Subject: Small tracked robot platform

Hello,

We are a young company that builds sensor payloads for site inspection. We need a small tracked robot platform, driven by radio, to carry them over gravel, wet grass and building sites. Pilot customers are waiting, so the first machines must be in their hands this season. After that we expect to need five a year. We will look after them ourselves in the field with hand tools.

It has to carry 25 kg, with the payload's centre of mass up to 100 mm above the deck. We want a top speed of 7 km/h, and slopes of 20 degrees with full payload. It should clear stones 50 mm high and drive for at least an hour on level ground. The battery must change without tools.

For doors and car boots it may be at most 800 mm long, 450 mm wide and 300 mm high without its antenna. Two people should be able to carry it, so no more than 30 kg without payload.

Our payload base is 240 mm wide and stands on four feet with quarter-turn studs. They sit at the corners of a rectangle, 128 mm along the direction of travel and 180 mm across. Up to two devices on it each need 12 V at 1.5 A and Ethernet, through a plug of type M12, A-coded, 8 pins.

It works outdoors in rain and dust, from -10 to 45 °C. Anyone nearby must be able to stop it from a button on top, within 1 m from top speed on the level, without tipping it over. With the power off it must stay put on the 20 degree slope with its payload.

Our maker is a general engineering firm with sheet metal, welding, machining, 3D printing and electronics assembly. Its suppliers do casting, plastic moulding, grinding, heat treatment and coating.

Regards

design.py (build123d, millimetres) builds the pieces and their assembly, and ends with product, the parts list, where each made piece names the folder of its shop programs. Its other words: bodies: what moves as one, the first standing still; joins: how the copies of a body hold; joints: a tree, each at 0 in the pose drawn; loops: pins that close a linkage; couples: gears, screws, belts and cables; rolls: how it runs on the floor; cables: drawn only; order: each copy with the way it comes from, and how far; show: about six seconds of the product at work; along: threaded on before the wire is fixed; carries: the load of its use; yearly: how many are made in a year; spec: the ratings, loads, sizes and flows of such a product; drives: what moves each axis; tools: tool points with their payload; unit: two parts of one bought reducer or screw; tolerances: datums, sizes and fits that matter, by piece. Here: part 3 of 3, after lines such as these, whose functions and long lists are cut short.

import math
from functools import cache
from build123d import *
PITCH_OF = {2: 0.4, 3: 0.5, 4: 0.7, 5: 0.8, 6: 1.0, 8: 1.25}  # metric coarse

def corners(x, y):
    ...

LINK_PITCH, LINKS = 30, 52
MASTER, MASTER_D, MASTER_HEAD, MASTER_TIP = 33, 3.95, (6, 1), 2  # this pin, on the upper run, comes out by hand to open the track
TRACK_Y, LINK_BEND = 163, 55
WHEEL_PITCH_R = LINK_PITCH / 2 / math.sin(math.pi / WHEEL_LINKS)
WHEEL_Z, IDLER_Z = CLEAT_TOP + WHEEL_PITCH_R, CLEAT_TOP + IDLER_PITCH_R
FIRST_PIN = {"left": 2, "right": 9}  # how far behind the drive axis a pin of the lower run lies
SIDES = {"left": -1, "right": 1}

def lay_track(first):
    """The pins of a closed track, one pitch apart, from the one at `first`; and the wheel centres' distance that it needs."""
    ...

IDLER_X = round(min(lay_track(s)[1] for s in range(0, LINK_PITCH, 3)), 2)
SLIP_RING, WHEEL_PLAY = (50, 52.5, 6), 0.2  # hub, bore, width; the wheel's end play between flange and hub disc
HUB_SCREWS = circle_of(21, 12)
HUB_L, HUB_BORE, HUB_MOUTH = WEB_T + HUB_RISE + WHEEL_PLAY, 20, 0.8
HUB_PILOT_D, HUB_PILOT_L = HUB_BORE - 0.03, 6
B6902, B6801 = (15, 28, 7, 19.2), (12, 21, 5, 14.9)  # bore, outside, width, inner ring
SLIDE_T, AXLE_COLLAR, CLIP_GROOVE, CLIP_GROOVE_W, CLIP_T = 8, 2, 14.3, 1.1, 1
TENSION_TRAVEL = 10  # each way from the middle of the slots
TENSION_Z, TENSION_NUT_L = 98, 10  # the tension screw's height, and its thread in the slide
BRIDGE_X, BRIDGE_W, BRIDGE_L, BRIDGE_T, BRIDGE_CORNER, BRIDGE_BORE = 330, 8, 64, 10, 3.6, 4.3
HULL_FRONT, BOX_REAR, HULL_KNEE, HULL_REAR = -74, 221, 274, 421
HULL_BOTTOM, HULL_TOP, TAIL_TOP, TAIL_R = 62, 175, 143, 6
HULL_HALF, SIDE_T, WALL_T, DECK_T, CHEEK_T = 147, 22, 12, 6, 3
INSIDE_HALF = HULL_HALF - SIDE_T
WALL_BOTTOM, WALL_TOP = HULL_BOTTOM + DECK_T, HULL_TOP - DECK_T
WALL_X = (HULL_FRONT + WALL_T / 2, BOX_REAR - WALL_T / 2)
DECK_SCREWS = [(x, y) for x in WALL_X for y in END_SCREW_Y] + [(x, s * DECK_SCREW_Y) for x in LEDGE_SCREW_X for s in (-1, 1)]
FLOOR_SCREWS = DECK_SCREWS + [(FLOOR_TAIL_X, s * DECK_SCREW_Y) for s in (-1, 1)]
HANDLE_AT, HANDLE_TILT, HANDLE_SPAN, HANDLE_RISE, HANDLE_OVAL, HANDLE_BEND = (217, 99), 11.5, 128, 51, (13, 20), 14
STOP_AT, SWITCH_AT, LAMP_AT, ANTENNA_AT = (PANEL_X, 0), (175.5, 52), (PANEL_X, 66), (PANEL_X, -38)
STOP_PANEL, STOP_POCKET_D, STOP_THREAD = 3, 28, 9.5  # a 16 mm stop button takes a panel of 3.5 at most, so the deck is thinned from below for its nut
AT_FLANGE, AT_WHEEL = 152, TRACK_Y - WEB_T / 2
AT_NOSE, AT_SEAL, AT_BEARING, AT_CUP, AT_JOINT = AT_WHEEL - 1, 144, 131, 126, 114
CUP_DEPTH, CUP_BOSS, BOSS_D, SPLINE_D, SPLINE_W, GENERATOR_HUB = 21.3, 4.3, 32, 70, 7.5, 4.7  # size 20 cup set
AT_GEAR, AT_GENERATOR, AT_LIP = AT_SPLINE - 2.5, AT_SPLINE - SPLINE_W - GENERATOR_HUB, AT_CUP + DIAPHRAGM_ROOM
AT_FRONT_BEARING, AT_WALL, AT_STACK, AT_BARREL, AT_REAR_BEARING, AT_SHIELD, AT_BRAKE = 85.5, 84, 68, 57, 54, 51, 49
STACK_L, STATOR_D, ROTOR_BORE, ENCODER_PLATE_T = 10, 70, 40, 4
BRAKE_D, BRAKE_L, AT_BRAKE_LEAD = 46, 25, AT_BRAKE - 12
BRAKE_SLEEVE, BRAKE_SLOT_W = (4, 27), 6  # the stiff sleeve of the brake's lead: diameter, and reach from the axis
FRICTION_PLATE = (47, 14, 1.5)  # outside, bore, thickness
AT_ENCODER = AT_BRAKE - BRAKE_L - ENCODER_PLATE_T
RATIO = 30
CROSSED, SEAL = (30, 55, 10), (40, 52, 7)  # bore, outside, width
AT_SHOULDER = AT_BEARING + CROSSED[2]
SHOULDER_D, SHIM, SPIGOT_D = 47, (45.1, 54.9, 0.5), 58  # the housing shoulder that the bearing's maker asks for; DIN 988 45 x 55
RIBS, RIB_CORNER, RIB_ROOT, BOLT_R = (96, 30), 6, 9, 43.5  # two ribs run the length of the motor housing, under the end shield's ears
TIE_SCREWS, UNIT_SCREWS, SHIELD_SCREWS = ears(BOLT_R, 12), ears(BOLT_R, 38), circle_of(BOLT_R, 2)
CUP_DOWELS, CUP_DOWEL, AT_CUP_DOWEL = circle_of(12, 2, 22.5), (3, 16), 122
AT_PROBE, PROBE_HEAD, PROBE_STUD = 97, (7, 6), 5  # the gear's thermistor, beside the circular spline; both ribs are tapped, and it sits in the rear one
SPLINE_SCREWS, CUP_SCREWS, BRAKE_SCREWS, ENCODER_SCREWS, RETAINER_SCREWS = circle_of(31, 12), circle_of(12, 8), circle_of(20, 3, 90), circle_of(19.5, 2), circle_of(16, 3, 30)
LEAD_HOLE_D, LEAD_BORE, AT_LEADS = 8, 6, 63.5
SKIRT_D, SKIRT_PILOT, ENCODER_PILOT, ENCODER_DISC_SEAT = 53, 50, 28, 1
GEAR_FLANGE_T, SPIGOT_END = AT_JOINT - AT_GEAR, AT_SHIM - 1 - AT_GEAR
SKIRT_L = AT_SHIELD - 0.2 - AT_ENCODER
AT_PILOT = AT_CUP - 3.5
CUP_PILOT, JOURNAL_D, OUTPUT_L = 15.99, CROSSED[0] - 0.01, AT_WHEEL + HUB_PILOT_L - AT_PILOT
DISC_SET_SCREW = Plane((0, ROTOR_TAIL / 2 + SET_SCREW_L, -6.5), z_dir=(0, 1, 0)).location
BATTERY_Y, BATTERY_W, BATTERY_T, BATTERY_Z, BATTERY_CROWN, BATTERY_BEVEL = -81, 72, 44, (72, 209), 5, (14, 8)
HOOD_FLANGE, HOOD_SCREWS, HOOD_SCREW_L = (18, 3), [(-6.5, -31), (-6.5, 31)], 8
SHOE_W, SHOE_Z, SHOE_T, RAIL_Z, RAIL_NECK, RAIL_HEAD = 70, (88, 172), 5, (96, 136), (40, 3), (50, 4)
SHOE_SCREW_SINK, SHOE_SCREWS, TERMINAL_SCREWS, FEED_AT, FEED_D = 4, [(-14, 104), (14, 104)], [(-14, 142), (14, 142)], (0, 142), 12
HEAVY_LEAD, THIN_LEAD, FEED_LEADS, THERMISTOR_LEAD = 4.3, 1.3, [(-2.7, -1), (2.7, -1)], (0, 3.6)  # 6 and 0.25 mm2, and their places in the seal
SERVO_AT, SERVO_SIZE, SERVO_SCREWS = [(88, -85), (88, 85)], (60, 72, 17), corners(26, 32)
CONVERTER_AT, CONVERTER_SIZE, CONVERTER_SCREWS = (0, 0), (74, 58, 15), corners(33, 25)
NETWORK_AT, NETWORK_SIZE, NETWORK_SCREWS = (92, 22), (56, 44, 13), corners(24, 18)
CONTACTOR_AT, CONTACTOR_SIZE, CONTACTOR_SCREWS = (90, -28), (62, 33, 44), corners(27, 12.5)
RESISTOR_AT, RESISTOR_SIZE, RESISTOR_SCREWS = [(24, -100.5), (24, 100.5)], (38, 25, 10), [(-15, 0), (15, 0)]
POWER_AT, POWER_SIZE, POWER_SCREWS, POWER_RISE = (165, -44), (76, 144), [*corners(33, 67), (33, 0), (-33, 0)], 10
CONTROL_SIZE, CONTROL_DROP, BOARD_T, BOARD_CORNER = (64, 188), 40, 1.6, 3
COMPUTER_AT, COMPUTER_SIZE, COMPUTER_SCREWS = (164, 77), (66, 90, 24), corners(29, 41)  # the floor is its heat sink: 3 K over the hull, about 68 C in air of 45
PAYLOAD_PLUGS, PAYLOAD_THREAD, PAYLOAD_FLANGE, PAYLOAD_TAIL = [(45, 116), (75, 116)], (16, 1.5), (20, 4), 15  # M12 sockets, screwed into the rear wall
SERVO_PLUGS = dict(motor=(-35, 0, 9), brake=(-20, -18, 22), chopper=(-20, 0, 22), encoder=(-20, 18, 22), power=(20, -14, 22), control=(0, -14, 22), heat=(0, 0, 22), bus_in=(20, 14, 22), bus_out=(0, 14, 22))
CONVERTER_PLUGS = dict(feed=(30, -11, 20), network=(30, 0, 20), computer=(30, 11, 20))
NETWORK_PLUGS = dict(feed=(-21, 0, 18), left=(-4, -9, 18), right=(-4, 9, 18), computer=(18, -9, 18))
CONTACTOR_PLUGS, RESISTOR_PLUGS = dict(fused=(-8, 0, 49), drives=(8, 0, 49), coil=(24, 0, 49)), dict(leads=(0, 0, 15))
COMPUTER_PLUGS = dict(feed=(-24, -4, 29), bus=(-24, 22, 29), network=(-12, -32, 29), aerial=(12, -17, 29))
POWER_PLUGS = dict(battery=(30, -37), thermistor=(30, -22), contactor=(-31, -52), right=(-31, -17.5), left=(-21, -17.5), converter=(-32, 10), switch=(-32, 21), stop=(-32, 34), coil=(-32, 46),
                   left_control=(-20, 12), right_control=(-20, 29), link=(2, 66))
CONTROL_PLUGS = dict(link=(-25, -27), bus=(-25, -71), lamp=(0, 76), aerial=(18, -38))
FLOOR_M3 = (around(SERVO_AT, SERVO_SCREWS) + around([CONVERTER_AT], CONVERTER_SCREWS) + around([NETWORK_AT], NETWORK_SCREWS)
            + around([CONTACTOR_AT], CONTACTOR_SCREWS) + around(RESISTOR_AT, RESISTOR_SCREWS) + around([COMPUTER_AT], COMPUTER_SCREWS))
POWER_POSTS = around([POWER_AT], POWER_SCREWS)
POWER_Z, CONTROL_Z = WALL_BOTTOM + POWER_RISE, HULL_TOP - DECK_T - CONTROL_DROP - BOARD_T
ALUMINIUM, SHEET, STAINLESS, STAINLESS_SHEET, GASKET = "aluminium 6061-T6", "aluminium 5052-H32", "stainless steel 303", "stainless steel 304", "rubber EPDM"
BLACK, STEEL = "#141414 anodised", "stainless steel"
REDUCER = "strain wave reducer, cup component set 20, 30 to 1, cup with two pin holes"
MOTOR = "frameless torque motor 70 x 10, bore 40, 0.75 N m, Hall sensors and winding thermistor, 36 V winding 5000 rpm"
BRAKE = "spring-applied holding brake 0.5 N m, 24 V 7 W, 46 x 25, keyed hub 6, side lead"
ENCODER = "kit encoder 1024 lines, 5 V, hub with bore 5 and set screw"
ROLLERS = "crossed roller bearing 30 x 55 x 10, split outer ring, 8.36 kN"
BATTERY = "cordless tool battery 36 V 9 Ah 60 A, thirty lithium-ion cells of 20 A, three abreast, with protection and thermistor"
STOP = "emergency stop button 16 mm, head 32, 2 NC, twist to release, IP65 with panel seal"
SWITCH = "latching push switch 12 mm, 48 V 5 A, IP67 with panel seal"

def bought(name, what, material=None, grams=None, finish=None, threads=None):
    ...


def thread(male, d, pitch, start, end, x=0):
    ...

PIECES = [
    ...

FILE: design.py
    bought("Generator washer", "mudguard washer 3.2 x 12 x 1", STAINLESS_SHEET, 0.8, STEEL),
    bought("Idler circlip", "shaft circlip DIN 471 15 x 1, groove 14.3 x 1.1", "stainless spring steel 301", 0.7, STEEL),
    bought("Generator key", "parallel key DIN6885 A 3 x 3 x 10, steel C45", "steel C45", 0.7),
    bought("Brake key", "parallel key DIN6885 A 2 x 2 x 6, steel C45", "steel C45", 0.18),
    bought("Preload wave washer", "wave spring washer 16.8 x 20.6, free height 1.6, 30 N", "spring steel", 0.3),
    bought("Generator spacer", "ground spacer ring 12 x 14 x 2", "steel C45", 0.6),
    bought("Bearing shim", "shim ring 45 x 55 x 0.5, steel, DIN 988, picked to fit", "steel C45", 3),
    bought("Housing O-ring", "ORING 59x2"),
    bought("Output shaft seal", "rotary shaft seal 40 x 52 x 7, type AS, nbr", "rubber NBR", 10, "black rubber"),
    *[bought(f"Motor bearing {ring} ring", "BEARING 6801, sealed 2RS", "bearing steel 100Cr6", finish="steel") for ring in ("inner", "outer")],
    *[bought(f"Idler bearing {ring} ring", "BEARING 6902, stainless, sealed 2RS", "stainless steel 420", finish=STEEL) for ring in ("inner", "outer")],
    bought("Crossed roller bearing outer ring", ROLLERS, "bearing steel 100Cr6", 70.7),
    bought("Crossed roller bearing inner ring", ROLLERS, "bearing steel 100Cr6", 49.3),
    bought("Circular spline", REDUCER, "ductile iron", 130),
    bought("Flexspline", REDUCER, "alloy steel 42CrMo4", 56),
    bought("Wave generator", REDUCER, "bearing steel 100Cr6", 84),
    bought("Motor stator", MOTOR, "electrical steel M270-35A", 89),
    bought("Motor windings", MOTOR, "copper", 103, "copper"),
    bought("Motor rotor", MOTOR, "steel C45", 72),
    bought("Brake body", BRAKE, "steel C45", 177, "zinc steel"),
    bought("Brake disc", BRAKE, "steel C45", 13, "blackened steel"),
    bought("Encoder case", ENCODER, "PC", 9, "black plastic"),
    bought("Encoder disc", ENCODER, ALUMINIUM, 2,
           threads=[{"male": False, "d": 3, "pitch": PITCH_OF[3], "from": [0, 6, DISC_SET_SCREW.position.Z], "to": [0, 2.5, DISC_SET_SCREW.position.Z]}]),
    bought("Handle", "U-handle, holes 128 apart, oval 20 x 13, glass-filled polyamide with brass inserts M6, 12 deep", "PA6-GF30", 70, "black plastic", [thread(False, 6, 1, 0, 12, s * HANDLE_SPAN / 2) for s in (-1, 1)]),
    bought("Payload latch socket", "quarter-turn receptacle, closed cup, flange 25, stainless", STAINLESS_SHEET, 13, "chrome"),
    bought("Battery pack", BATTERY, "PC-ABS", 1850, "#4a4a4c plastic"),
    bought("Battery catch", BATTERY, "PA6", 14, "#e0383c plastic"),
    bought("Battery terminal block", "tool battery terminal block, 3 blades, 60 A", "PA6-GF30", 9, "black plastic"),
    bought("Battery lead seal", "three-hole sealing insert 13.2 x 12, for two leads of 4.3 and one of 1.3", GASKET, 1.5, "black rubber"),
    bought("Motor lead bush", "rubber cable bush, bore 6, for an 8 mm hole", GASKET, 0.2, "black rubber"),
    bought("Hood screw", "knurled thumb screw M4 x 8, head 12, stainless", STAINLESS, 7, STEEL, [thread(True, 4, PITCH_OF[4], 0, -HOOD_SCREW_L)]),
    bought("Emergency stop button body", STOP, "PA6", 14, "black plastic", [thread(True, 16, 1, 0, -STOP_THREAD)]),
    bought("Emergency stop button head", STOP, "PA6", 9, "#e8383e plastic"),
    bought("Emergency stop button nut", "panel nut M16 x 1", "brass C360", 3.5, "nickel", [thread(False, 16, 1, 0, 4)]),
    bought("Main switch body", SWITCH, STAINLESS_SHEET, 11, "chrome", [thread(True, 12, 0.75, 0, -11)]),
    bought("Main switch button", SWITCH, STAINLESS_SHEET, 2, "chrome"),
    bought("Main switch nut", "panel nut M12 x 0.75", "brass C360", 1.4, "nickel", [thread(False, 12, 0.75, 0, 3)]),
    bought("Status lamp", "LED 3", finish="clear"),
    bought("Antenna", "whip antenna 868 MHz and WLAN, two leads, stud M10 with panel seal", "TPU", 38, "#3a3a3c plastic", [thread(True, 10, 0.75, 0, -11)]),
    bought("Antenna nut", "panel nut M10 x 0.75", "brass C360", 1.7, "nickel", [thread(False, 10, 0.75, 0, 3)]),
    bought("Payload connector", "circular connector M12 A, 8 pins, panel socket, front mount M16 x 1.5 with O-ring, 30 V 2 A, IP67", "brass C360", 21, "nickel",
           [thread(True, *PAYLOAD_THREAD, 0, -PAYLOAD_TAIL), thread(False, 12, 1, PAYLOAD_FLANGE[1], PAYLOAD_FLANGE[1] - 9)]),
    bought("Payload connector cap", "screw cap with seal for an M12 socket, IP67", "PA6", 2, "black plastic", [thread(True, 12, 1, 0, -7)]),
    bought("Control board standoff", "hexagon standoff M3 x 40, tapped both ends", "brass C360", 7.5, "nickel", [thread(False, 3, 0.5, 0, 7.5), thread(False, 3, 0.5, CONTROL_DROP, CONTROL_DROP - 7.5)]),
    bought("Power board standoff", "hexagon standoff M3 x 10, male and female, thread lock", "brass C360", 2, "nickel", [thread(True, 3, 0.5, 0, -6), thread(False, 3, 0.5, POWER_RISE, POWER_RISE - 7.5)]),
    bought("Servo drive", "CAN servo drive 80 V, 15 A, 30 A peak, with logic supply, stop ramp input, safe torque off, two temperature inputs, separately fed brake output with reduced holding current, and chopper", ALUMINIUM, 130, "aluminium"),
    bought("Contactor", "sealed DC contactor 100 V 60 A, with blow-out magnets, coil 12 V 3 W", "PA6-GF30", 160, "black plastic"),
    bought("Braking resistor", "thick-film power resistor 4.7 ohm 200 W on a heat sink, flat case 38 x 25", "PA6-GF30", 30, "black plastic"),
    bought("Converter", "DC converter 18 to 60 V in, 12 V 8 A out, 96 W", ALUMINIUM, 130, "aluminium"),
    bought("Network switch", "Ethernet switch, 3 ports, 12 V 2 W, passive power on two ports, each fused 2 A", ALUMINIUM, 45, "aluminium"),
    bought("Computer", "single-board computer with CAN and WLAN, 12 V 12 W, in a conduction-cooled case, to 85 C at its base, on thermal paste", ALUMINIUM, 210, "#2a2a2c paint"),
]


def copies(name, count=1, first=1):
    return [f"{name}-{k}" for k in range(first, first + count)]


def of(side, *names, count=1):
    """That side's copies of these pieces; the left side's come first."""
    return [copy for name in names for copy in copies(name, count, 1 + count * (side == "right"))]


def put(which, way=None, travel=30):
    return {"put": [which] if isinstance(which, str) else which, **({"from": list(way), "travel": travel} if way else {})}


def group(name, *stages):
    return {"group": name, "steps": list(stages)}


PX, NX, PY, NY, PZ, NZ = (1, 0, 0), (-1, 0, 0), (0, 1, 0), (0, -1, 0), (0, 0, 1), (0, 0, -1)
ROOT_LINK = LINKS - 2  # lies in the drive wheel's scallops
PAST_IDLER = 25  # the idler's flanges cover the pins before this one, so it is laid in after them
WALLS, SIDE_PLATES = ["Front wall-1", "Rear wall-1"], ["Left side plate-1", "Right side plate-1"]


def link_body(side, k):
    return f"{side} link {k % LINKS + 1}"


def pins_of(side):
    knurled = of(side, "Track pin", count=LINKS - 1)
    return knurled[:MASTER] + of(side, "Master pin") + knurled[MASTER:]


def link_and_pin(side, k):
    """A link, and the pin that is tight in its outer knuckles; the master pin has its clip."""
    pin = (k + (side == "right")) % LINKS
    return of(side, "Track link", count=LINKS)[k], pins_of(side)[pin], *of(side, "Master pin clip") * (pin == MASTER)


def bodies(side):
    return {
        f"{side} wheel": of(side, "Output shaft", "Crossed roller bearing inner ring", "Clamp ring", "Flexspline", "Boss ring", "Hub dowel", "Drive wheel", "Tolerance ring", "Wheel hub", "Hub disc")
        + of(side, "Flexspline dowel", count=len(CUP_DOWELS)) + of(side, "Flexspline screw", count=len(CUP_SCREWS)) + of(side, "Hub screw", count=len(HUB_SCREWS)),
        f"{side} rotor": of(side, "Rotor shaft", "Motor rotor", "Wave generator", "Generator key", "Brake key", "Generator washer", "Generator screw", "Generator spacer", "Brake disc", "Encoder disc", "Encoder set screw")
        + of(side, "Motor bearing inner ring", count=2),
        f"{side} slide": of(side, "Tension slide", "Idler axle", "Axle washer", "Axle screw", "Idler spacer", "Idler circlip") + of(side, "Idler bearing inner ring", count=2),
        f"{side} idler": of(side, "Idler") + of(side, "Idler bearing outer ring", count=2),
        f"{side} tension screw": of(side, "Tension screw", "Tension nut"),
        **{link_body(side, k): list(link_and_pin(side, k)) for k in range(LINKS)}}


def joins(side):
    plate = f"{side.title()} side plate-1"
    return [*[[dowel, plate, "press"] for dowel in of(side, "Wall dowel", count=2)],
            [*of(side, "Output shaft seal", "Bearing housing"), "press"],
            [*of(side, "Motor lead bush", "Motor housing"), "press"],
            *[[dowel, *of(side, "Output shaft"), "press"] for dowel in of(side, "Flexspline dowel", count=len(CUP_DOWELS))],
            [*of(side, "Hub dowel", "Output shaft"), "press"],
            *[[*of(side, "Tolerance ring", piece), "press"] for piece in ("Drive wheel", "Wheel hub")],
            [*of(side, "Motor stator", "Motor housing"), "glue"],
            [*of(side, "Motor rotor", "Rotor shaft"), "glue"],
            *[[ring, *of(side, "Rotor shaft"), "press"] for ring in of(side, "Motor bearing inner ring", count=2)],
            *[[ring, *of(side, "Idler"), "press"] for ring in of(side, "Idler bearing outer ring", count=2)],
            [*of(side, "Idler circlip", "Idler axle"), "snap"],
            [*of(side, "Master pin clip", "Master pin"), "snap"],
            *[[pin, link, "press"] for link, pin, *clip in (link_and_pin(side, k) for k in range(LINKS)) if not clip]]


def headings(side, run=0):
    """Each link's direction, once the track has run so far."""
    pins = lay_track(FIRST_PIN[side] - run)[0]
    return [math.degrees(math.atan2(bz - az, bx - ax)) for (ax, az), (bx, bz) in zip(pins, pins[1:] + pins[:1])]


def wrapped(angle):
    return (angle + 180) % 360 - 180


def pin_at(side, k):
    x, z = lay_track(FIRST_PIN[side])[0][k % LINKS]
    return [x, SIDES[side] * TRACK_Y, z]


def hinge(name, on, at, axis=PY, **more):
    return {"name": name, "type": "hinge", "on": on, "moves": name, "at": list(at), "axis": list(axis), **more}


def joints(side):
    s, ways = SIDES[side], headings(side)
    bent = [wrapped(ways[k] - ways[k - 1]) for k in range(LINKS)]
    return [
        hinge(f"{side} wheel", "hull", (0, s * TRACK_Y, WHEEL_Z)),
        hinge(f"{side} rotor", "hull", (0, s * AT_STACK, WHEEL_Z)),
        hinge(f"{side} tension screw", "hull", (BRIDGE_X, s * (INSIDE_HALF + SLIDE_T / 2), TENSION_Z), PX, range=[0, 360 * TENSION_TRAVEL / PITCH_OF[4]]),
        # It moves with the four clamp screws eased; the taut track ends it at 0, and the slots leave 10 more for wear
        {"name": f"{side} slide", "type": "slide", "on": "hull", "moves": f"{side} slide", "at": [IDLER_X, s * INSIDE_HALF, IDLER_Z], "axis": list(PX), "range": [-TENSION_TRAVEL, 0],
         "holds_by": of(side, "Tension slide", "Cheek plate")},
        hinge(f"{side} idler", f"{side} slide", (IDLER_X, s * TRACK_Y, IDLER_Z)),
        hinge(link_body(side, ROOT_LINK), f"{side} wheel", pin_at(side, ROOT_LINK), NY, range=[-0.2, 0.2]),
        *[hinge(link_body(side, k), link_body(side, k - 1), pin_at(side, k), NY, limp=True, range=[round(end - bent[k % LINKS], 1) for end in (-LINK_BEND, LINK_BEND)])
          for k in range(ROOT_LINK + 1, ROOT_LINK + LINKS)]]


def drive_unit_order(side):
    out, inward = (0, SIDES[side], 0), (0, -SIDES[side], 0)
    front, rear = zip(of(side, "Motor bearing outer ring", count=2), of(side, "Motor bearing inner ring", count=2))
    return [
        group(f"{side} rotor", put(of(side, "Rotor shaft")), put(of(side, "Motor rotor"), inward, 80), put(list(rear), inward, 60), put(of(side, "Brake key"), PZ, 10)),
        group(f"{side} motor", put(of(side, "Motor housing")), put(of(side, "Motor stator", "Motor windings"), inward, 40), put(of(side, "Motor lead bush"), NZ), put(of(side, "Gear thermistor"), PX),
              put(list(front), out), put(of(side, "Bearing retainer"), out), put(of(side, "Retainer screw", count=3), out), put(f"@{side} rotor", inward, 80),
              put(of(side, "Preload wave washer"), inward, 60), put(of(side, "End shield"), inward, 60), put(of(side, "Shield screw", count=len(SHIELD_SCREWS)), inward),
              put(of(side, "Generator spacer"), out), put(of(side, "Generator key"), PZ, 10), put(of(side, "Wave generator"), out), put(of(side, "Generator washer"), out), put(of(side, "Generator screw"), out),
              put(of(side, "Friction plate"), inward, 50), put(of(side, "Brake disc"), inward, 50), put(of(side, "Brake body"), inward, 50), put(of(side, "Encoder plate"), inward, 50),
              put(of(side, "Brake screw", count=3), inward, 45), put(of(side, "Encoder disc"), inward), put(of(side, "Encoder set screw"), PZ),
              put(of(side, "Encoder case"), inward), put(of(side, "Encoder screw", count=2), inward)),
        group(f"{side} output shaft", put(of(side, "Output shaft")), put(of(side, "Flexspline dowel", count=len(CUP_DOWELS)), inward), put(of(side, "Hub dowel"), out)),
        group(f"{side} drive unit", put(of(side, "Bearing housing")), put(of(side, "Output shaft seal"), out),
              put(of(side, "Crossed roller bearing outer ring", "Crossed roller bearing inner ring"), inward, 35), put(f"@{side} output shaft", out, 45),
              put(of(side, "Clamp ring"), inward), put(of(side, "Bearing shim"), inward), put(of(side, "Gear housing"), inward), put(of(side, "Flexspline"), inward, 40), put(of(side, "Boss ring"), inward, 40),
              put(of(side, "Flexspline screw", count=len(CUP_SCREWS)), inward, 50), put(of(side, "Circular spline"), inward), put(of(side, "Circular spline screw", count=len(SPLINE_SCREWS)), inward),
              put(f"@{side} motor", inward), put(of(side, "Tie screw", count=4), inward, 80), put(of(side, "Housing O-ring"), out, 45))]


def side_order(side):
    out, inward = (0, SIDES[side], 0), (0, -SIDES[side], 0)
    near, far = zip(of(side, "Idler bearing outer ring", count=2), of(side, "Idler bearing inner ring", count=2))
    return [
        *drive_unit_order(side),
        group(f"{side} tension screw", put(of(side, "Tension bridge")), put(of(side, "Tension screw"), NX, 50), put(of(side, "Tension nut"), PX, 40)),
        group(f"{side} tensioner", put(of(side, "Tension slide")), put(of(side, "Idler axle"), out), put(of(side, "Axle washer"), inward), put(of(side, "Axle screw"), inward), put(f"@{side} tension screw", NX)),
        group(f"{side} idler", put(of(side, "Idler")), put(list(near), inward), put(of(side, "Idler spacer"), out, 60), put(list(far), out)),
        group(f"{side} side", put(f"{side.title()} side plate-1"), put(of(side, "Wall dowel", count=2), inward), put(of(side, "Handle"), out), put(of(side, "Handle screw", count=2), inward, 40),
              put(f"@{side} tensioner", inward, 80), put(of(side, "Cheek plate"), inward), put(of(side, "Cheek screw", count=4) + of(side, "Slide clamp screw", count=4), inward),
              put(f"@{side} drive unit", inward, 55), put(of(side, "Drive unit screw", count=4), inward, 40))]


def running_gear_order(side):
    """The wheel lies on the press's anvil and takes its ring and its hub, until the ram lands on its inner face; the slip torque is tried there.
    The track lies flat on the bench, where a press backs each knuckle: every link is pinned as it is laid, the master pin closes the loop, and it goes on with its two wheels."""
    out, inward, links, pins = (0, SIDES[side], 0), (0, -SIDES[side], 0), of(side, "Track link", count=LINKS), pins_of(side)
    lay = [put(link, (round(math.sin(math.radians(a)), 3), 0, round(-math.cos(math.radians(a)), 3)), 40) for link, a in zip(links, headings(side))]

    def pinned(first, end, way=1):
        return [step for k in range(first, end, way) for step in (lay[k], put(pins[k + (way < 0)], out, 50))]

    return [
        group(f"{side} track", put(of(side, "Drive wheel")), put(of(side, "Tolerance ring"), inward), put(of(side, "Wheel hub"), inward),
              lay[ROOT_LINK], *pinned(ROOT_LINK + 1 - LINKS, PAST_IDLER), {**put(f"@{side} idler"), "path": [[-150, 0, 0], [0, 0, 160]]},
              *pinned(PAST_IDLER, MASTER), *pinned(ROOT_LINK - 1, MASTER - 1, -1), put(pins[MASTER], out, 50), put(of(side, "Master pin clip"), PZ)),
        put(f"@{side} track", out, 70), put(of(side, "Idler circlip"), out), put(of(side, "Hub disc"), out), put(of(side, "Hub screw", count=len(HUB_SCREWS)), out),
        put(of(side, "Side cover gasket"), out), put(of(side, "Side cover"), out), put(of(side, "Side cover screw", count=4), out, 15)]


ORDER = [
    *side_order("left"), *side_order("right"),
    group("rear wall", put("Rear wall-1"), put("Battery lead seal-1", PX), put("Battery shoe-1", PX), put("Battery terminal block-1", PX), put(copies("Shoe screw", 4), PX),
          put(copies("Payload connector", 2), PX), put(copies("Payload connector cap", 2), PX)),
    group("floor", put("Floor-1"), put([*copies("Servo drive", 2), "Converter-1", "Network switch-1", "Contactor-1", *copies("Braking resistor", 2), "Computer-1"], PZ), put(copies("Module screw", len(FLOOR_M3)), PZ),
          put(copies("Power board standoff", len(POWER_POSTS)), PZ), put("Power board-1", PZ), put(copies("Power board screw", len(POWER_POSTS)), PZ)),
    group("deck", put("Deck-1"), put("Deck gasket-1", NZ), put(copies("Socket gasket", 4), PZ), put(copies("Payload latch socket", 4), PZ), put(copies("Socket screw", 12), PZ),
          put(["Emergency stop button body-1", "Emergency stop button head-1"], PZ, 45), put(["Main switch body-1", "Main switch button-1"], PZ), put("Antenna-1", PZ),
          put(["Emergency stop button nut-1", "Main switch nut-1", "Antenna nut-1", "Status lamp-1"], NZ, 40),
          put(copies("Control board standoff", 6), NZ), put(copies("Standoff screw", 6), PZ), put("Control board-1", NZ), put(copies("Control board screw", 6), NZ)),
    put("@left side"), put("Front wall-1", PY), put("@rear wall", PY), put(of("left", "Wall screw", count=4), NY, 40),
    put("@right side", PY), put(of("right", "Wall screw", count=4), PY, 40),
    put("@floor", NZ, 110), put(copies("Floor screw", len(FLOOR_SCREWS)), NZ),
    put("@deck", PZ, 70), put(copies("Deck screw", len(DECK_SCREWS)), PZ),
    put("Deck cover gasket-1", PZ), put("Deck cover-1", PZ), put(copies("Deck cover screw", 6), PZ),
    put(copies("Front cover gasket", 3), NX), put(copies("Front cover", 3), NX), put(copies("Front cover screw", 18), NX),
    *running_gear_order("left"), *running_gear_order("right"),
    put(["Battery pack-1", "Battery catch-1"], PZ, 110),
    group("hood", put("Battery hood-1"), put("Hood gasket-1", NZ)),
    put("@hood", PZ, 150), put(copies("Hood screw", len(HOOD_SCREWS)), PZ)]


def lead(d, colour, *way):
    """A cable in the hull along these corners, each rounded to a little over three diameters."""
    points = [Vector(point) for point in way]
    runs = [(b - a).normalized() for a, b in zip(points, points[1:])]
    through = [(points[0], runs[0])]
    for point, before, after in zip(points[1:], runs, runs[1:]):
        back = 3.3 * d * math.tan(math.radians(before.get_angle(after)) / 2)
        through += [(point - before * back, before), (point + after * back, after)]
    through.append((points[-1], runs[-1]))
    return {"d": d, "finish": f"{colour} rubber", "through": [["hull", *[[round(v, 2) for v in each] for each in pair]] for pair in through]}


def sockets(place, z, plugs, height=0):
    return {name: Vector(*place, z + height) + Vector(point) for name, point in plugs.items()}


def over(point, z):
    return Vector(point.X, point.Y, z)


def hop(d, colour, start, end, z, *by):
    """From one socket to another at the height z, by these points (x, y)."""
    return lead(d, colour, start, over(start, z), *[(x, y, z) for x, y in by], over(end, z), end)


def harness():
    """What runs from the deck to the floor has a loop, so that the deck can be lifted to unplug it."""
    servo, resistor = (dict(zip(SIDES, (sockets(place, WALL_BOTTOM, plugs) for place in places))) for places, plugs in ((SERVO_AT, SERVO_PLUGS), (RESISTOR_AT, RESISTOR_PLUGS)))
    converter, network, contactor = (sockets(place, WALL_BOTTOM, plugs) for place, plugs in ((CONVERTER_AT, CONVERTER_PLUGS), (NETWORK_AT, NETWORK_PLUGS), (CONTACTOR_AT, CONTACTOR_PLUGS)))
    computer, power = sockets(COMPUTER_AT, WALL_BOTTOM, COMPUTER_PLUGS), sockets(POWER_AT, POWER_Z, POWER_PLUGS, BOARD_T)
    control, above = sockets(STOP_AT, CONTROL_Z, CONTROL_PLUGS), sockets(STOP_AT, CONTROL_Z, CONTROL_PLUGS, BOARD_T)
    stop, switch, lamp, antenna = (Vector(*place, HULL_TOP - depth) for place, depth in ((STOP_AT, 33), (SWITCH_AT, 22), (LAMP_AT, 11), (ANTENNA_AT, 18)))
    terminal, cables = Vector(BOX_REAR + SHOE_T, BATTERY_Y, FEED_AT[1]), []
    for (side, s), (y, z) in zip(SIDES.items(), PAYLOAD_PLUGS):
        drive, payload = servo[side], Vector(BOX_REAR - PAYLOAD_TAIL - 4, y, z)
        brake, encoder, motor = Vector(0, s * AT_BRAKE_LEAD, WHEEL_Z - BRAKE_SLEEVE[1]), Vector(7, s * (AT_ENCODER - 7), WHEEL_Z - 17), Vector(0, s * AT_LEADS, WHEEL_Z - 33)
        probe = Vector(RIBS[0] / 2 + PROBE_HEAD[1], s * AT_PROBE, WHEEL_Z)
        for (x, y), colour in zip(corners(1.25, 1.25), ("orange", "orange", "orange", "grey")):
            start, end = motor + (x, y, 0), drive["motor"] + (0, y, x)
            cables += [lead(2.3, colour, start, over(start, end.Z), (13 - s * y / 3, start.Y, end.Z), (44 - s * y / 3, end.Y, end.Z), end)]
        cables += [hop(2, "black", brake, drive["brake"], 97, (52, s * 38), (52, drive["brake"].Y - s * 12)),
                   *[hop(2, "brown", resistor[side]["leads"] + (gap, 0, 0), drive["chopper"] + (0, s * gap, 0), 99.5, (resistor[side]["leads"].X + gap, drive["chopper"].Y + s * gap)) for gap in (-1.5, 1.5)],
                   lead(3, "green", encoder, (53, encoder.Y, encoder.Z), (53, drive["encoder"].Y - s * 14, encoder.Z), over(drive["encoder"], encoder.Z), drive["encoder"]),
                   lead(2, "white", probe, probe + (14, 0, 0), over(drive["heat"], WHEEL_Z), drive["heat"]),
                   lead(4, "blue", network[side], over(network[side], z), (160, payload.Y, z), payload)]
    for k, colour, feed, stud in zip((-1, 1), ("red", "black"), FEED_LEADS, ("fused", "drives")):
        x, y = Vector(k, 0, 0), Vector(0, k, 0)
        feed, battery, high, low = terminal + (0, *feed), power["battery"] + y * 3.6, 145 + 1.1 * k, 101.5 - 1.5 * k
        plug, far = power["right"] + y * 2.5, servo["right"]["power"] + x * 2.5
        cables += [lead(HEAVY_LEAD, colour, feed, (BOX_REAR - WALL_T + 1, feed.Y, feed.Z), over(battery, feed.Z), battery),
                   hop(HEAVY_LEAD, "red", power["contactor"] + y * 3.6, contactor[stud], 132),
                   hop(2.6, colour, power["left"] + y * 2.5, servo["left"]["power"] + y * 2.5, 114),
                   lead(2.6, colour, plug, over(plug, low + 7), (124.5, -48, low + 7), (124, -15, low + 7), (124, 5, low), (124, 30, low), over(far, low), far),
                   hop(2, colour, power["converter"] + y * 2, converter["feed"] + y * 2, 101 + 1.2 * k, (120, -52), (46, -48)),
                   hop(THIN_LEAD, "yellow", power["coil"] - y * 1.25, contactor["coil"] - y * 1.25, 124),
                   hop(2, "red", switch + x * 2, power["switch"] - y * 2, high, (133, 20), (126, -44), (62, -44), (62, -66)),
                   lead(1, colour, lamp - x * 0.6, over(lamp - x * 0.6, 154), over(above["lamp"] - x * 1.25, 144), above["lamp"] - x * 1.25)]
    for k, (x, y) in enumerate(sorted(corners(3.5, 3.5))):
        cables += [hop(THIN_LEAD, "yellow", stop + (x, y, 0), power["stop"] + (0, 2.5 * k - 3.75, 0), 137.4 - 1.5 * k, (130, 0), (110, 34), (62, 34), (62, -4), (118, -8))]
    sensor = terminal + (0, *THERMISTOR_LEAD)
    return cables + [
        lead(THIN_LEAD, "white", sensor, (BOX_REAR - WALL_T - 4, sensor.Y, sensor.Z), over(power["thermistor"], sensor.Z), power["thermistor"]),
        hop(3.5, "grey", power["left_control"], servo["left"]["control"], 117.5, (120, -66)),
        hop(3.5, "grey", power["right_control"], servo["right"]["control"], 115, (142, 10), (70, 2), (70, 50)),
        lead(4, "grey", control["link"], over(control["link"], 114), (188, -27, 114), (188, -58, 109), (158, -58, 104), over(power["link"], 104), power["link"]),
        lead(3, "violet", control["bus"], over(control["bus"], 117), (180, -71, 117), (180, -95, 119), (150, -87, 121), over(servo["left"]["bus_in"], 124), servo["left"]["bus_in"]),
        hop(3, "violet", servo["left"]["bus_out"], servo["right"]["bus_out"], 124, (66, -40), (66, 40)),
        hop(3, "violet", servo["right"]["bus_in"], computer["bus"], 108),
        hop(3, "black", converter["network"], network["feed"], 102),
        hop(3, "black", converter["computer"], computer["feed"], 107, (64, 42), (118, 52)),
        hop(4, "blue", network["computer"], computer["network"], 110.5),
        lead(1.4, "black", antenna - (0, 1, 0), over(antenna - (0, 1, 0), 148), over(above["aerial"], 141), above["aerial"]),
        lead(1.4, "black", antenna + (0, 1, 0), over(antenna + (0, 1, 0), 150), (205.5, -16, 150), (205.5, 30, 150), (205.5, 30, 120), (205.5, -16, 120),
             (205.5, -16, 108), (205.5, 30, 108), over(computer["aerial"], 108), computer["aerial"])]


def drive_to(turn):
    """Both drive wheels at this angle, and the bends of the links that it takes."""
    move = {}
    for side in SIDES:
        swung = [now - drawn for now, drawn in zip(headings(side, math.radians(turn) * WHEEL_PITCH_R), headings(side))]
        move[f"{side} wheel"] = turn
        move.update({link_body(side, k): round(wrapped(swung[k] - (-turn if k == ROOT_LINK else swung[k - 1])), 3) for k in range(LINKS)})
    return move


def drive(turns):
    moves = [drive_to(turn) for turn in turns]
    return [{"move": {joint: value for joint, value in move.items() if value != before[joint]}, "seconds": 0.04, "steady": True} for before, move in zip(moves, moves[1:])]


def running_true(face, *seats, within=0.02):
    """Seats (diameter, z, size, and Ra where it counts) that run true to the first one, as the strain wave gear asks; `face` is (radius, z) on the face that the piece lies on."""
    features = [{"at": [0, d / 2, z], "position": within, **dict(zip(("size", "ra"), asked))} for d, z, *asked in seats]
    return {"general": "ISO 2768-mK", "datums": [[0, *face], features[0]["at"]], "features": features}


RUN = [2.5 * k for k in range(61)]

product = {
    "name": "Zelos tracked robot platform",
    "yearly": 5,
    "pieces": {name: entry for piece in PIECES for name, entry in piece.items()},
    "bodies": {"hull": ["Floor-1"], **bodies("left"), **bodies("right"), "stop button": ["Emergency stop button head-1"], "main switch": ["Main switch button-1"]},
    "joins": [*joins("left"), *joins("right"), ["Status lamp-1", "Deck-1", "glue"], ["Battery lead seal-1", "Rear wall-1", "press"],
              # The deck's gasket has an acrylic adhesive backing, which keeps it in its groove when the deck is lifted.
              ["Deck gasket-1", "Deck-1", "glue"],
              # So has the strip under the hood's flange
              ["Hood gasket-1", "Battery hood-1", "glue"],
              # Flange sealant keeps the water out of these joints; the screws hold them
              *[[wall, side, "glue"] for wall in WALLS for side in SIDE_PLATES], *[["Floor-1", plate, "glue"] for plate in WALLS + SIDE_PLATES],
              # The catch is the pack's own sprung latch, drawn back by its two keys
              ["Battery catch-1", "Battery shoe-1", "snap"]],
    "joints": [*joints("left"), *joints("right"),
               *[{"name": name, "type": "slide", "on": "hull", "moves": name, "at": [*place, HULL_TOP], "axis": list(NZ), "range": [0, stroke]}
                 for name, place, stroke in (("stop button", STOP_AT, 4), ("main switch", SWITCH_AT, 3))]],
    "loops": [{"between": [link_body(side, ROOT_LINK - 1), link_body(side, ROOT_LINK)], "at": pin_at(side, ROOT_LINK), "axis": list(NY)} for side in SIDES],
    "couples": [couple for side in SIDES for couple in (
        {"follows": f"{side} rotor", "drive": f"{side} wheel", "ratio": -RATIO, "between": of(side, "Wave generator", "Flexspline"), "unit": True},
        {"follows": f"{side} slide", "drive": f"{side} tension screw", "ratio": -PITCH_OF[4] / 360, "between": of(side, "Tension slide", "Tension screw")})],
    # 0.75 N m x 30 at 72 %; the drives limit the current to the gear's 27 N m peak, and its mean torque may be 20.
    # 162 rpm is the top speed, 7 km/h, for a short time: the controller holds the mean over any ten minutes to the gear's 3500 rpm, 5 km/h, and slows down from 70 C at the gear's thermistor.
    # It is rated for slopes of 20 degrees; with its payload 100 over the deck it tips nose down at 26.7, or when it brakes with 0.5 of its weight.
    # So every stop is a ramp of the motors: 3 m/s2 on the level, falling to 1 down 20 degrees, which the controller reads from the motors' current (0.47 of the weight at most, 1.9 s).
    # The brakes fall in at rest, and only hold: 15 N m at each wheel, of which 20 degrees ask 9.6.
    "drives": [{"joint": f"{side} wheel", "by": of(side, "Motor stator", "Motor rotor"), "rated": 16, "peak": 27, "speed": 972, "brake": True} for side in SIDES],
    # The wheels roll on the tracks, which lie on the floor; each side has its own drive, and it steers by their difference
    "rolls": {"along": list(PX), "wheels": [[f"{side} {name}", *of(side, piece)] for side in SIDES for name, piece in (("wheel", "Drive wheel"), ("idler", "Idler"))], "driven_by": "left wheel"},
    "tools": [{"on": "Deck-1", "at": [sum(WALL_X) / 2, 0, HULL_TOP], "payload_kg": 25}],
    "carries": [{"on": ["Deck-1"], "newtons": 245}],
    "tolerances": {
        "Bearing housing": running_true((32, 0), (CROSSED[1], AT_BEARING + 5 - AT_JOINT, "H6"), (SPIGOT_D, 5, "H6")),
        "Gear housing": running_true((34, GEAR_FLANGE_T), (SPIGOT_D - 0.01, GEAR_FLANGE_T + 5, "h6"), (SPLINE_D + 0.01, 1.5, "H6")),
        "Motor housing": running_true((36, AT_GEAR - AT_BARREL), (SPLINE_D + 0.01, AT_GEAR - 2 - AT_BARREL, "H6"), (B6801[1], AT_FRONT_BEARING + 2 - AT_BARREL, "H6"),
                                      (STATOR_D + 0.06, 1, "H7"), within=0.03),
        "End shield": running_true((36, AT_BARREL - AT_BRAKE), (STATOR_D + 0.02, AT_BARREL + 1 - AT_BRAKE, "h7"), (B6801[1], AT_REAR_BEARING + 2 - AT_BRAKE, "H6"), (SKIRT_PILOT - 0.04, 1, "h7"), within=0.03),
        "Encoder plate": running_true((18, ENCODER_PLATE_T), (SKIRT_PILOT, SKIRT_L - 1, "H8"), (ENCODER_PILOT, 2, "H8"), within=0.05),
        "Output shaft": running_true((17, AT_SHOULDER - AT_PILOT), (JOURNAL_D, AT_BEARING + 5 - AT_PILOT, "h6"), (CUP_PILOT, 2, "h6"),
                                     (SEAL[0], AT_SEAL + 3 - AT_PILOT, "h8", 0.4), (HUB_PILOT_D, AT_WHEEL + 3 - AT_PILOT, "h6")),
        "Wheel hub": running_true((15, 0), (HUB_BORE, 3, "H7"), (SLIP_RING[0], 3, "h6", 0.4)),
        "Friction plate": {"general": "ISO 2768-mK", "datums": [[0, 12, FRICTION_PLATE[2]]], "features": [{"at": [0, 12, 0], "place": 0.05, "ra": 1.6}]},
        "together": [["Output shaft", "Clamp ring"]]},
    # Rails
    #   36 V, 31 A rated, 51 A peak  battery (60 A), through the seal in the rear wall to the power board, on 6 mm2; its thermistor (white) goes on to the controller, which derates.
    #   36 V, 2 x 13 A rated, 2 x 23 A peak  after the 50 A fuse, the contactor and a 25 A fuse for each, to the servo drives (motor 14 A rated, 23 A peak). Each drive feeds its motor
    #       (three leads of 2 mm2, orange), reads its Hall sensors and winding thermistor (grey) and its gear's thermistor (white), opens its brake with 24 V 0.3 A (black) and after 0.2 s
    #       holds it open with 0.15 A, which keeps brake and encoder cool in the closed hull, feeds and reads its encoder, 5 V (green),
    #       and burns in its braking resistor (brown) what the battery can't take back: 375 W at most at 42 V, 100 W down a slope of 20 degrees.
    #   36 V, 5 A  after the logic fuse and the main switch, to the converter and the power board's 12 V regulator.
    #   36 V, 0.6 A  by one diode from the main switch and by another from the drives' rail, to the drives' logic, and through the delay relay to their brakes and safe torque off (grey).
    #   36 V, 0.4 A  through the stop button's second contact (yellow), to the drives' precharge and to the delay relay, which its capacitor holds for about 4 s more (1.9 at the least).
    #   12 V, 8 A  converter, to the computer and the network switch, which passes it on to the payload connectors (blue).
    #   12 V, 0.5 A  power board, to the control board (grey) and, through the stop button's first contact (yellow), to the contactor's coil and both drives' stop ramp inputs (grey).
    #   3.3 V, 0.3 A  control board: controller, radio, status lamp, and the CAN bus to both drives and the computer (violet).
    # The stop is of category 1. Stop button, main switch and a failing battery all drop the contactor at once and start the drives' own ramp. The motors then feed the drives' rail,
    # which keeps logic and brakes up until about 0.3 m/s. Whatever the drives do, the delay relay then cuts torque and brake supply.
    # The controller reads the drives' rail: it closes the contactor only when that is charged, and finds a welded contact. It drops the contactor under 28 V.
    "cables": harness(),
    # The tracks are put on with the slides drawn back, and tensioned before the side covers go on
    "order": ORDER,
    "show": [{"move": {"main switch": 3}, "light": True, "seconds": 0.4}, *drive(RUN), {"light": True, "seconds": 0.3}, *drive(RUN[::-1]), {"move": {"stop button": 4}, "seconds": 0.4}],
    # The power and the temperatures are estimates. On the level, with its payload, it draws 190 W and runs 1.7 hours.
    "spec": {"grams": 25000, "size": [None, 400, None], "volts": 36, "watts": 960, "use": "vehicle, outdoor", "celsius": [-10, 45]},
}
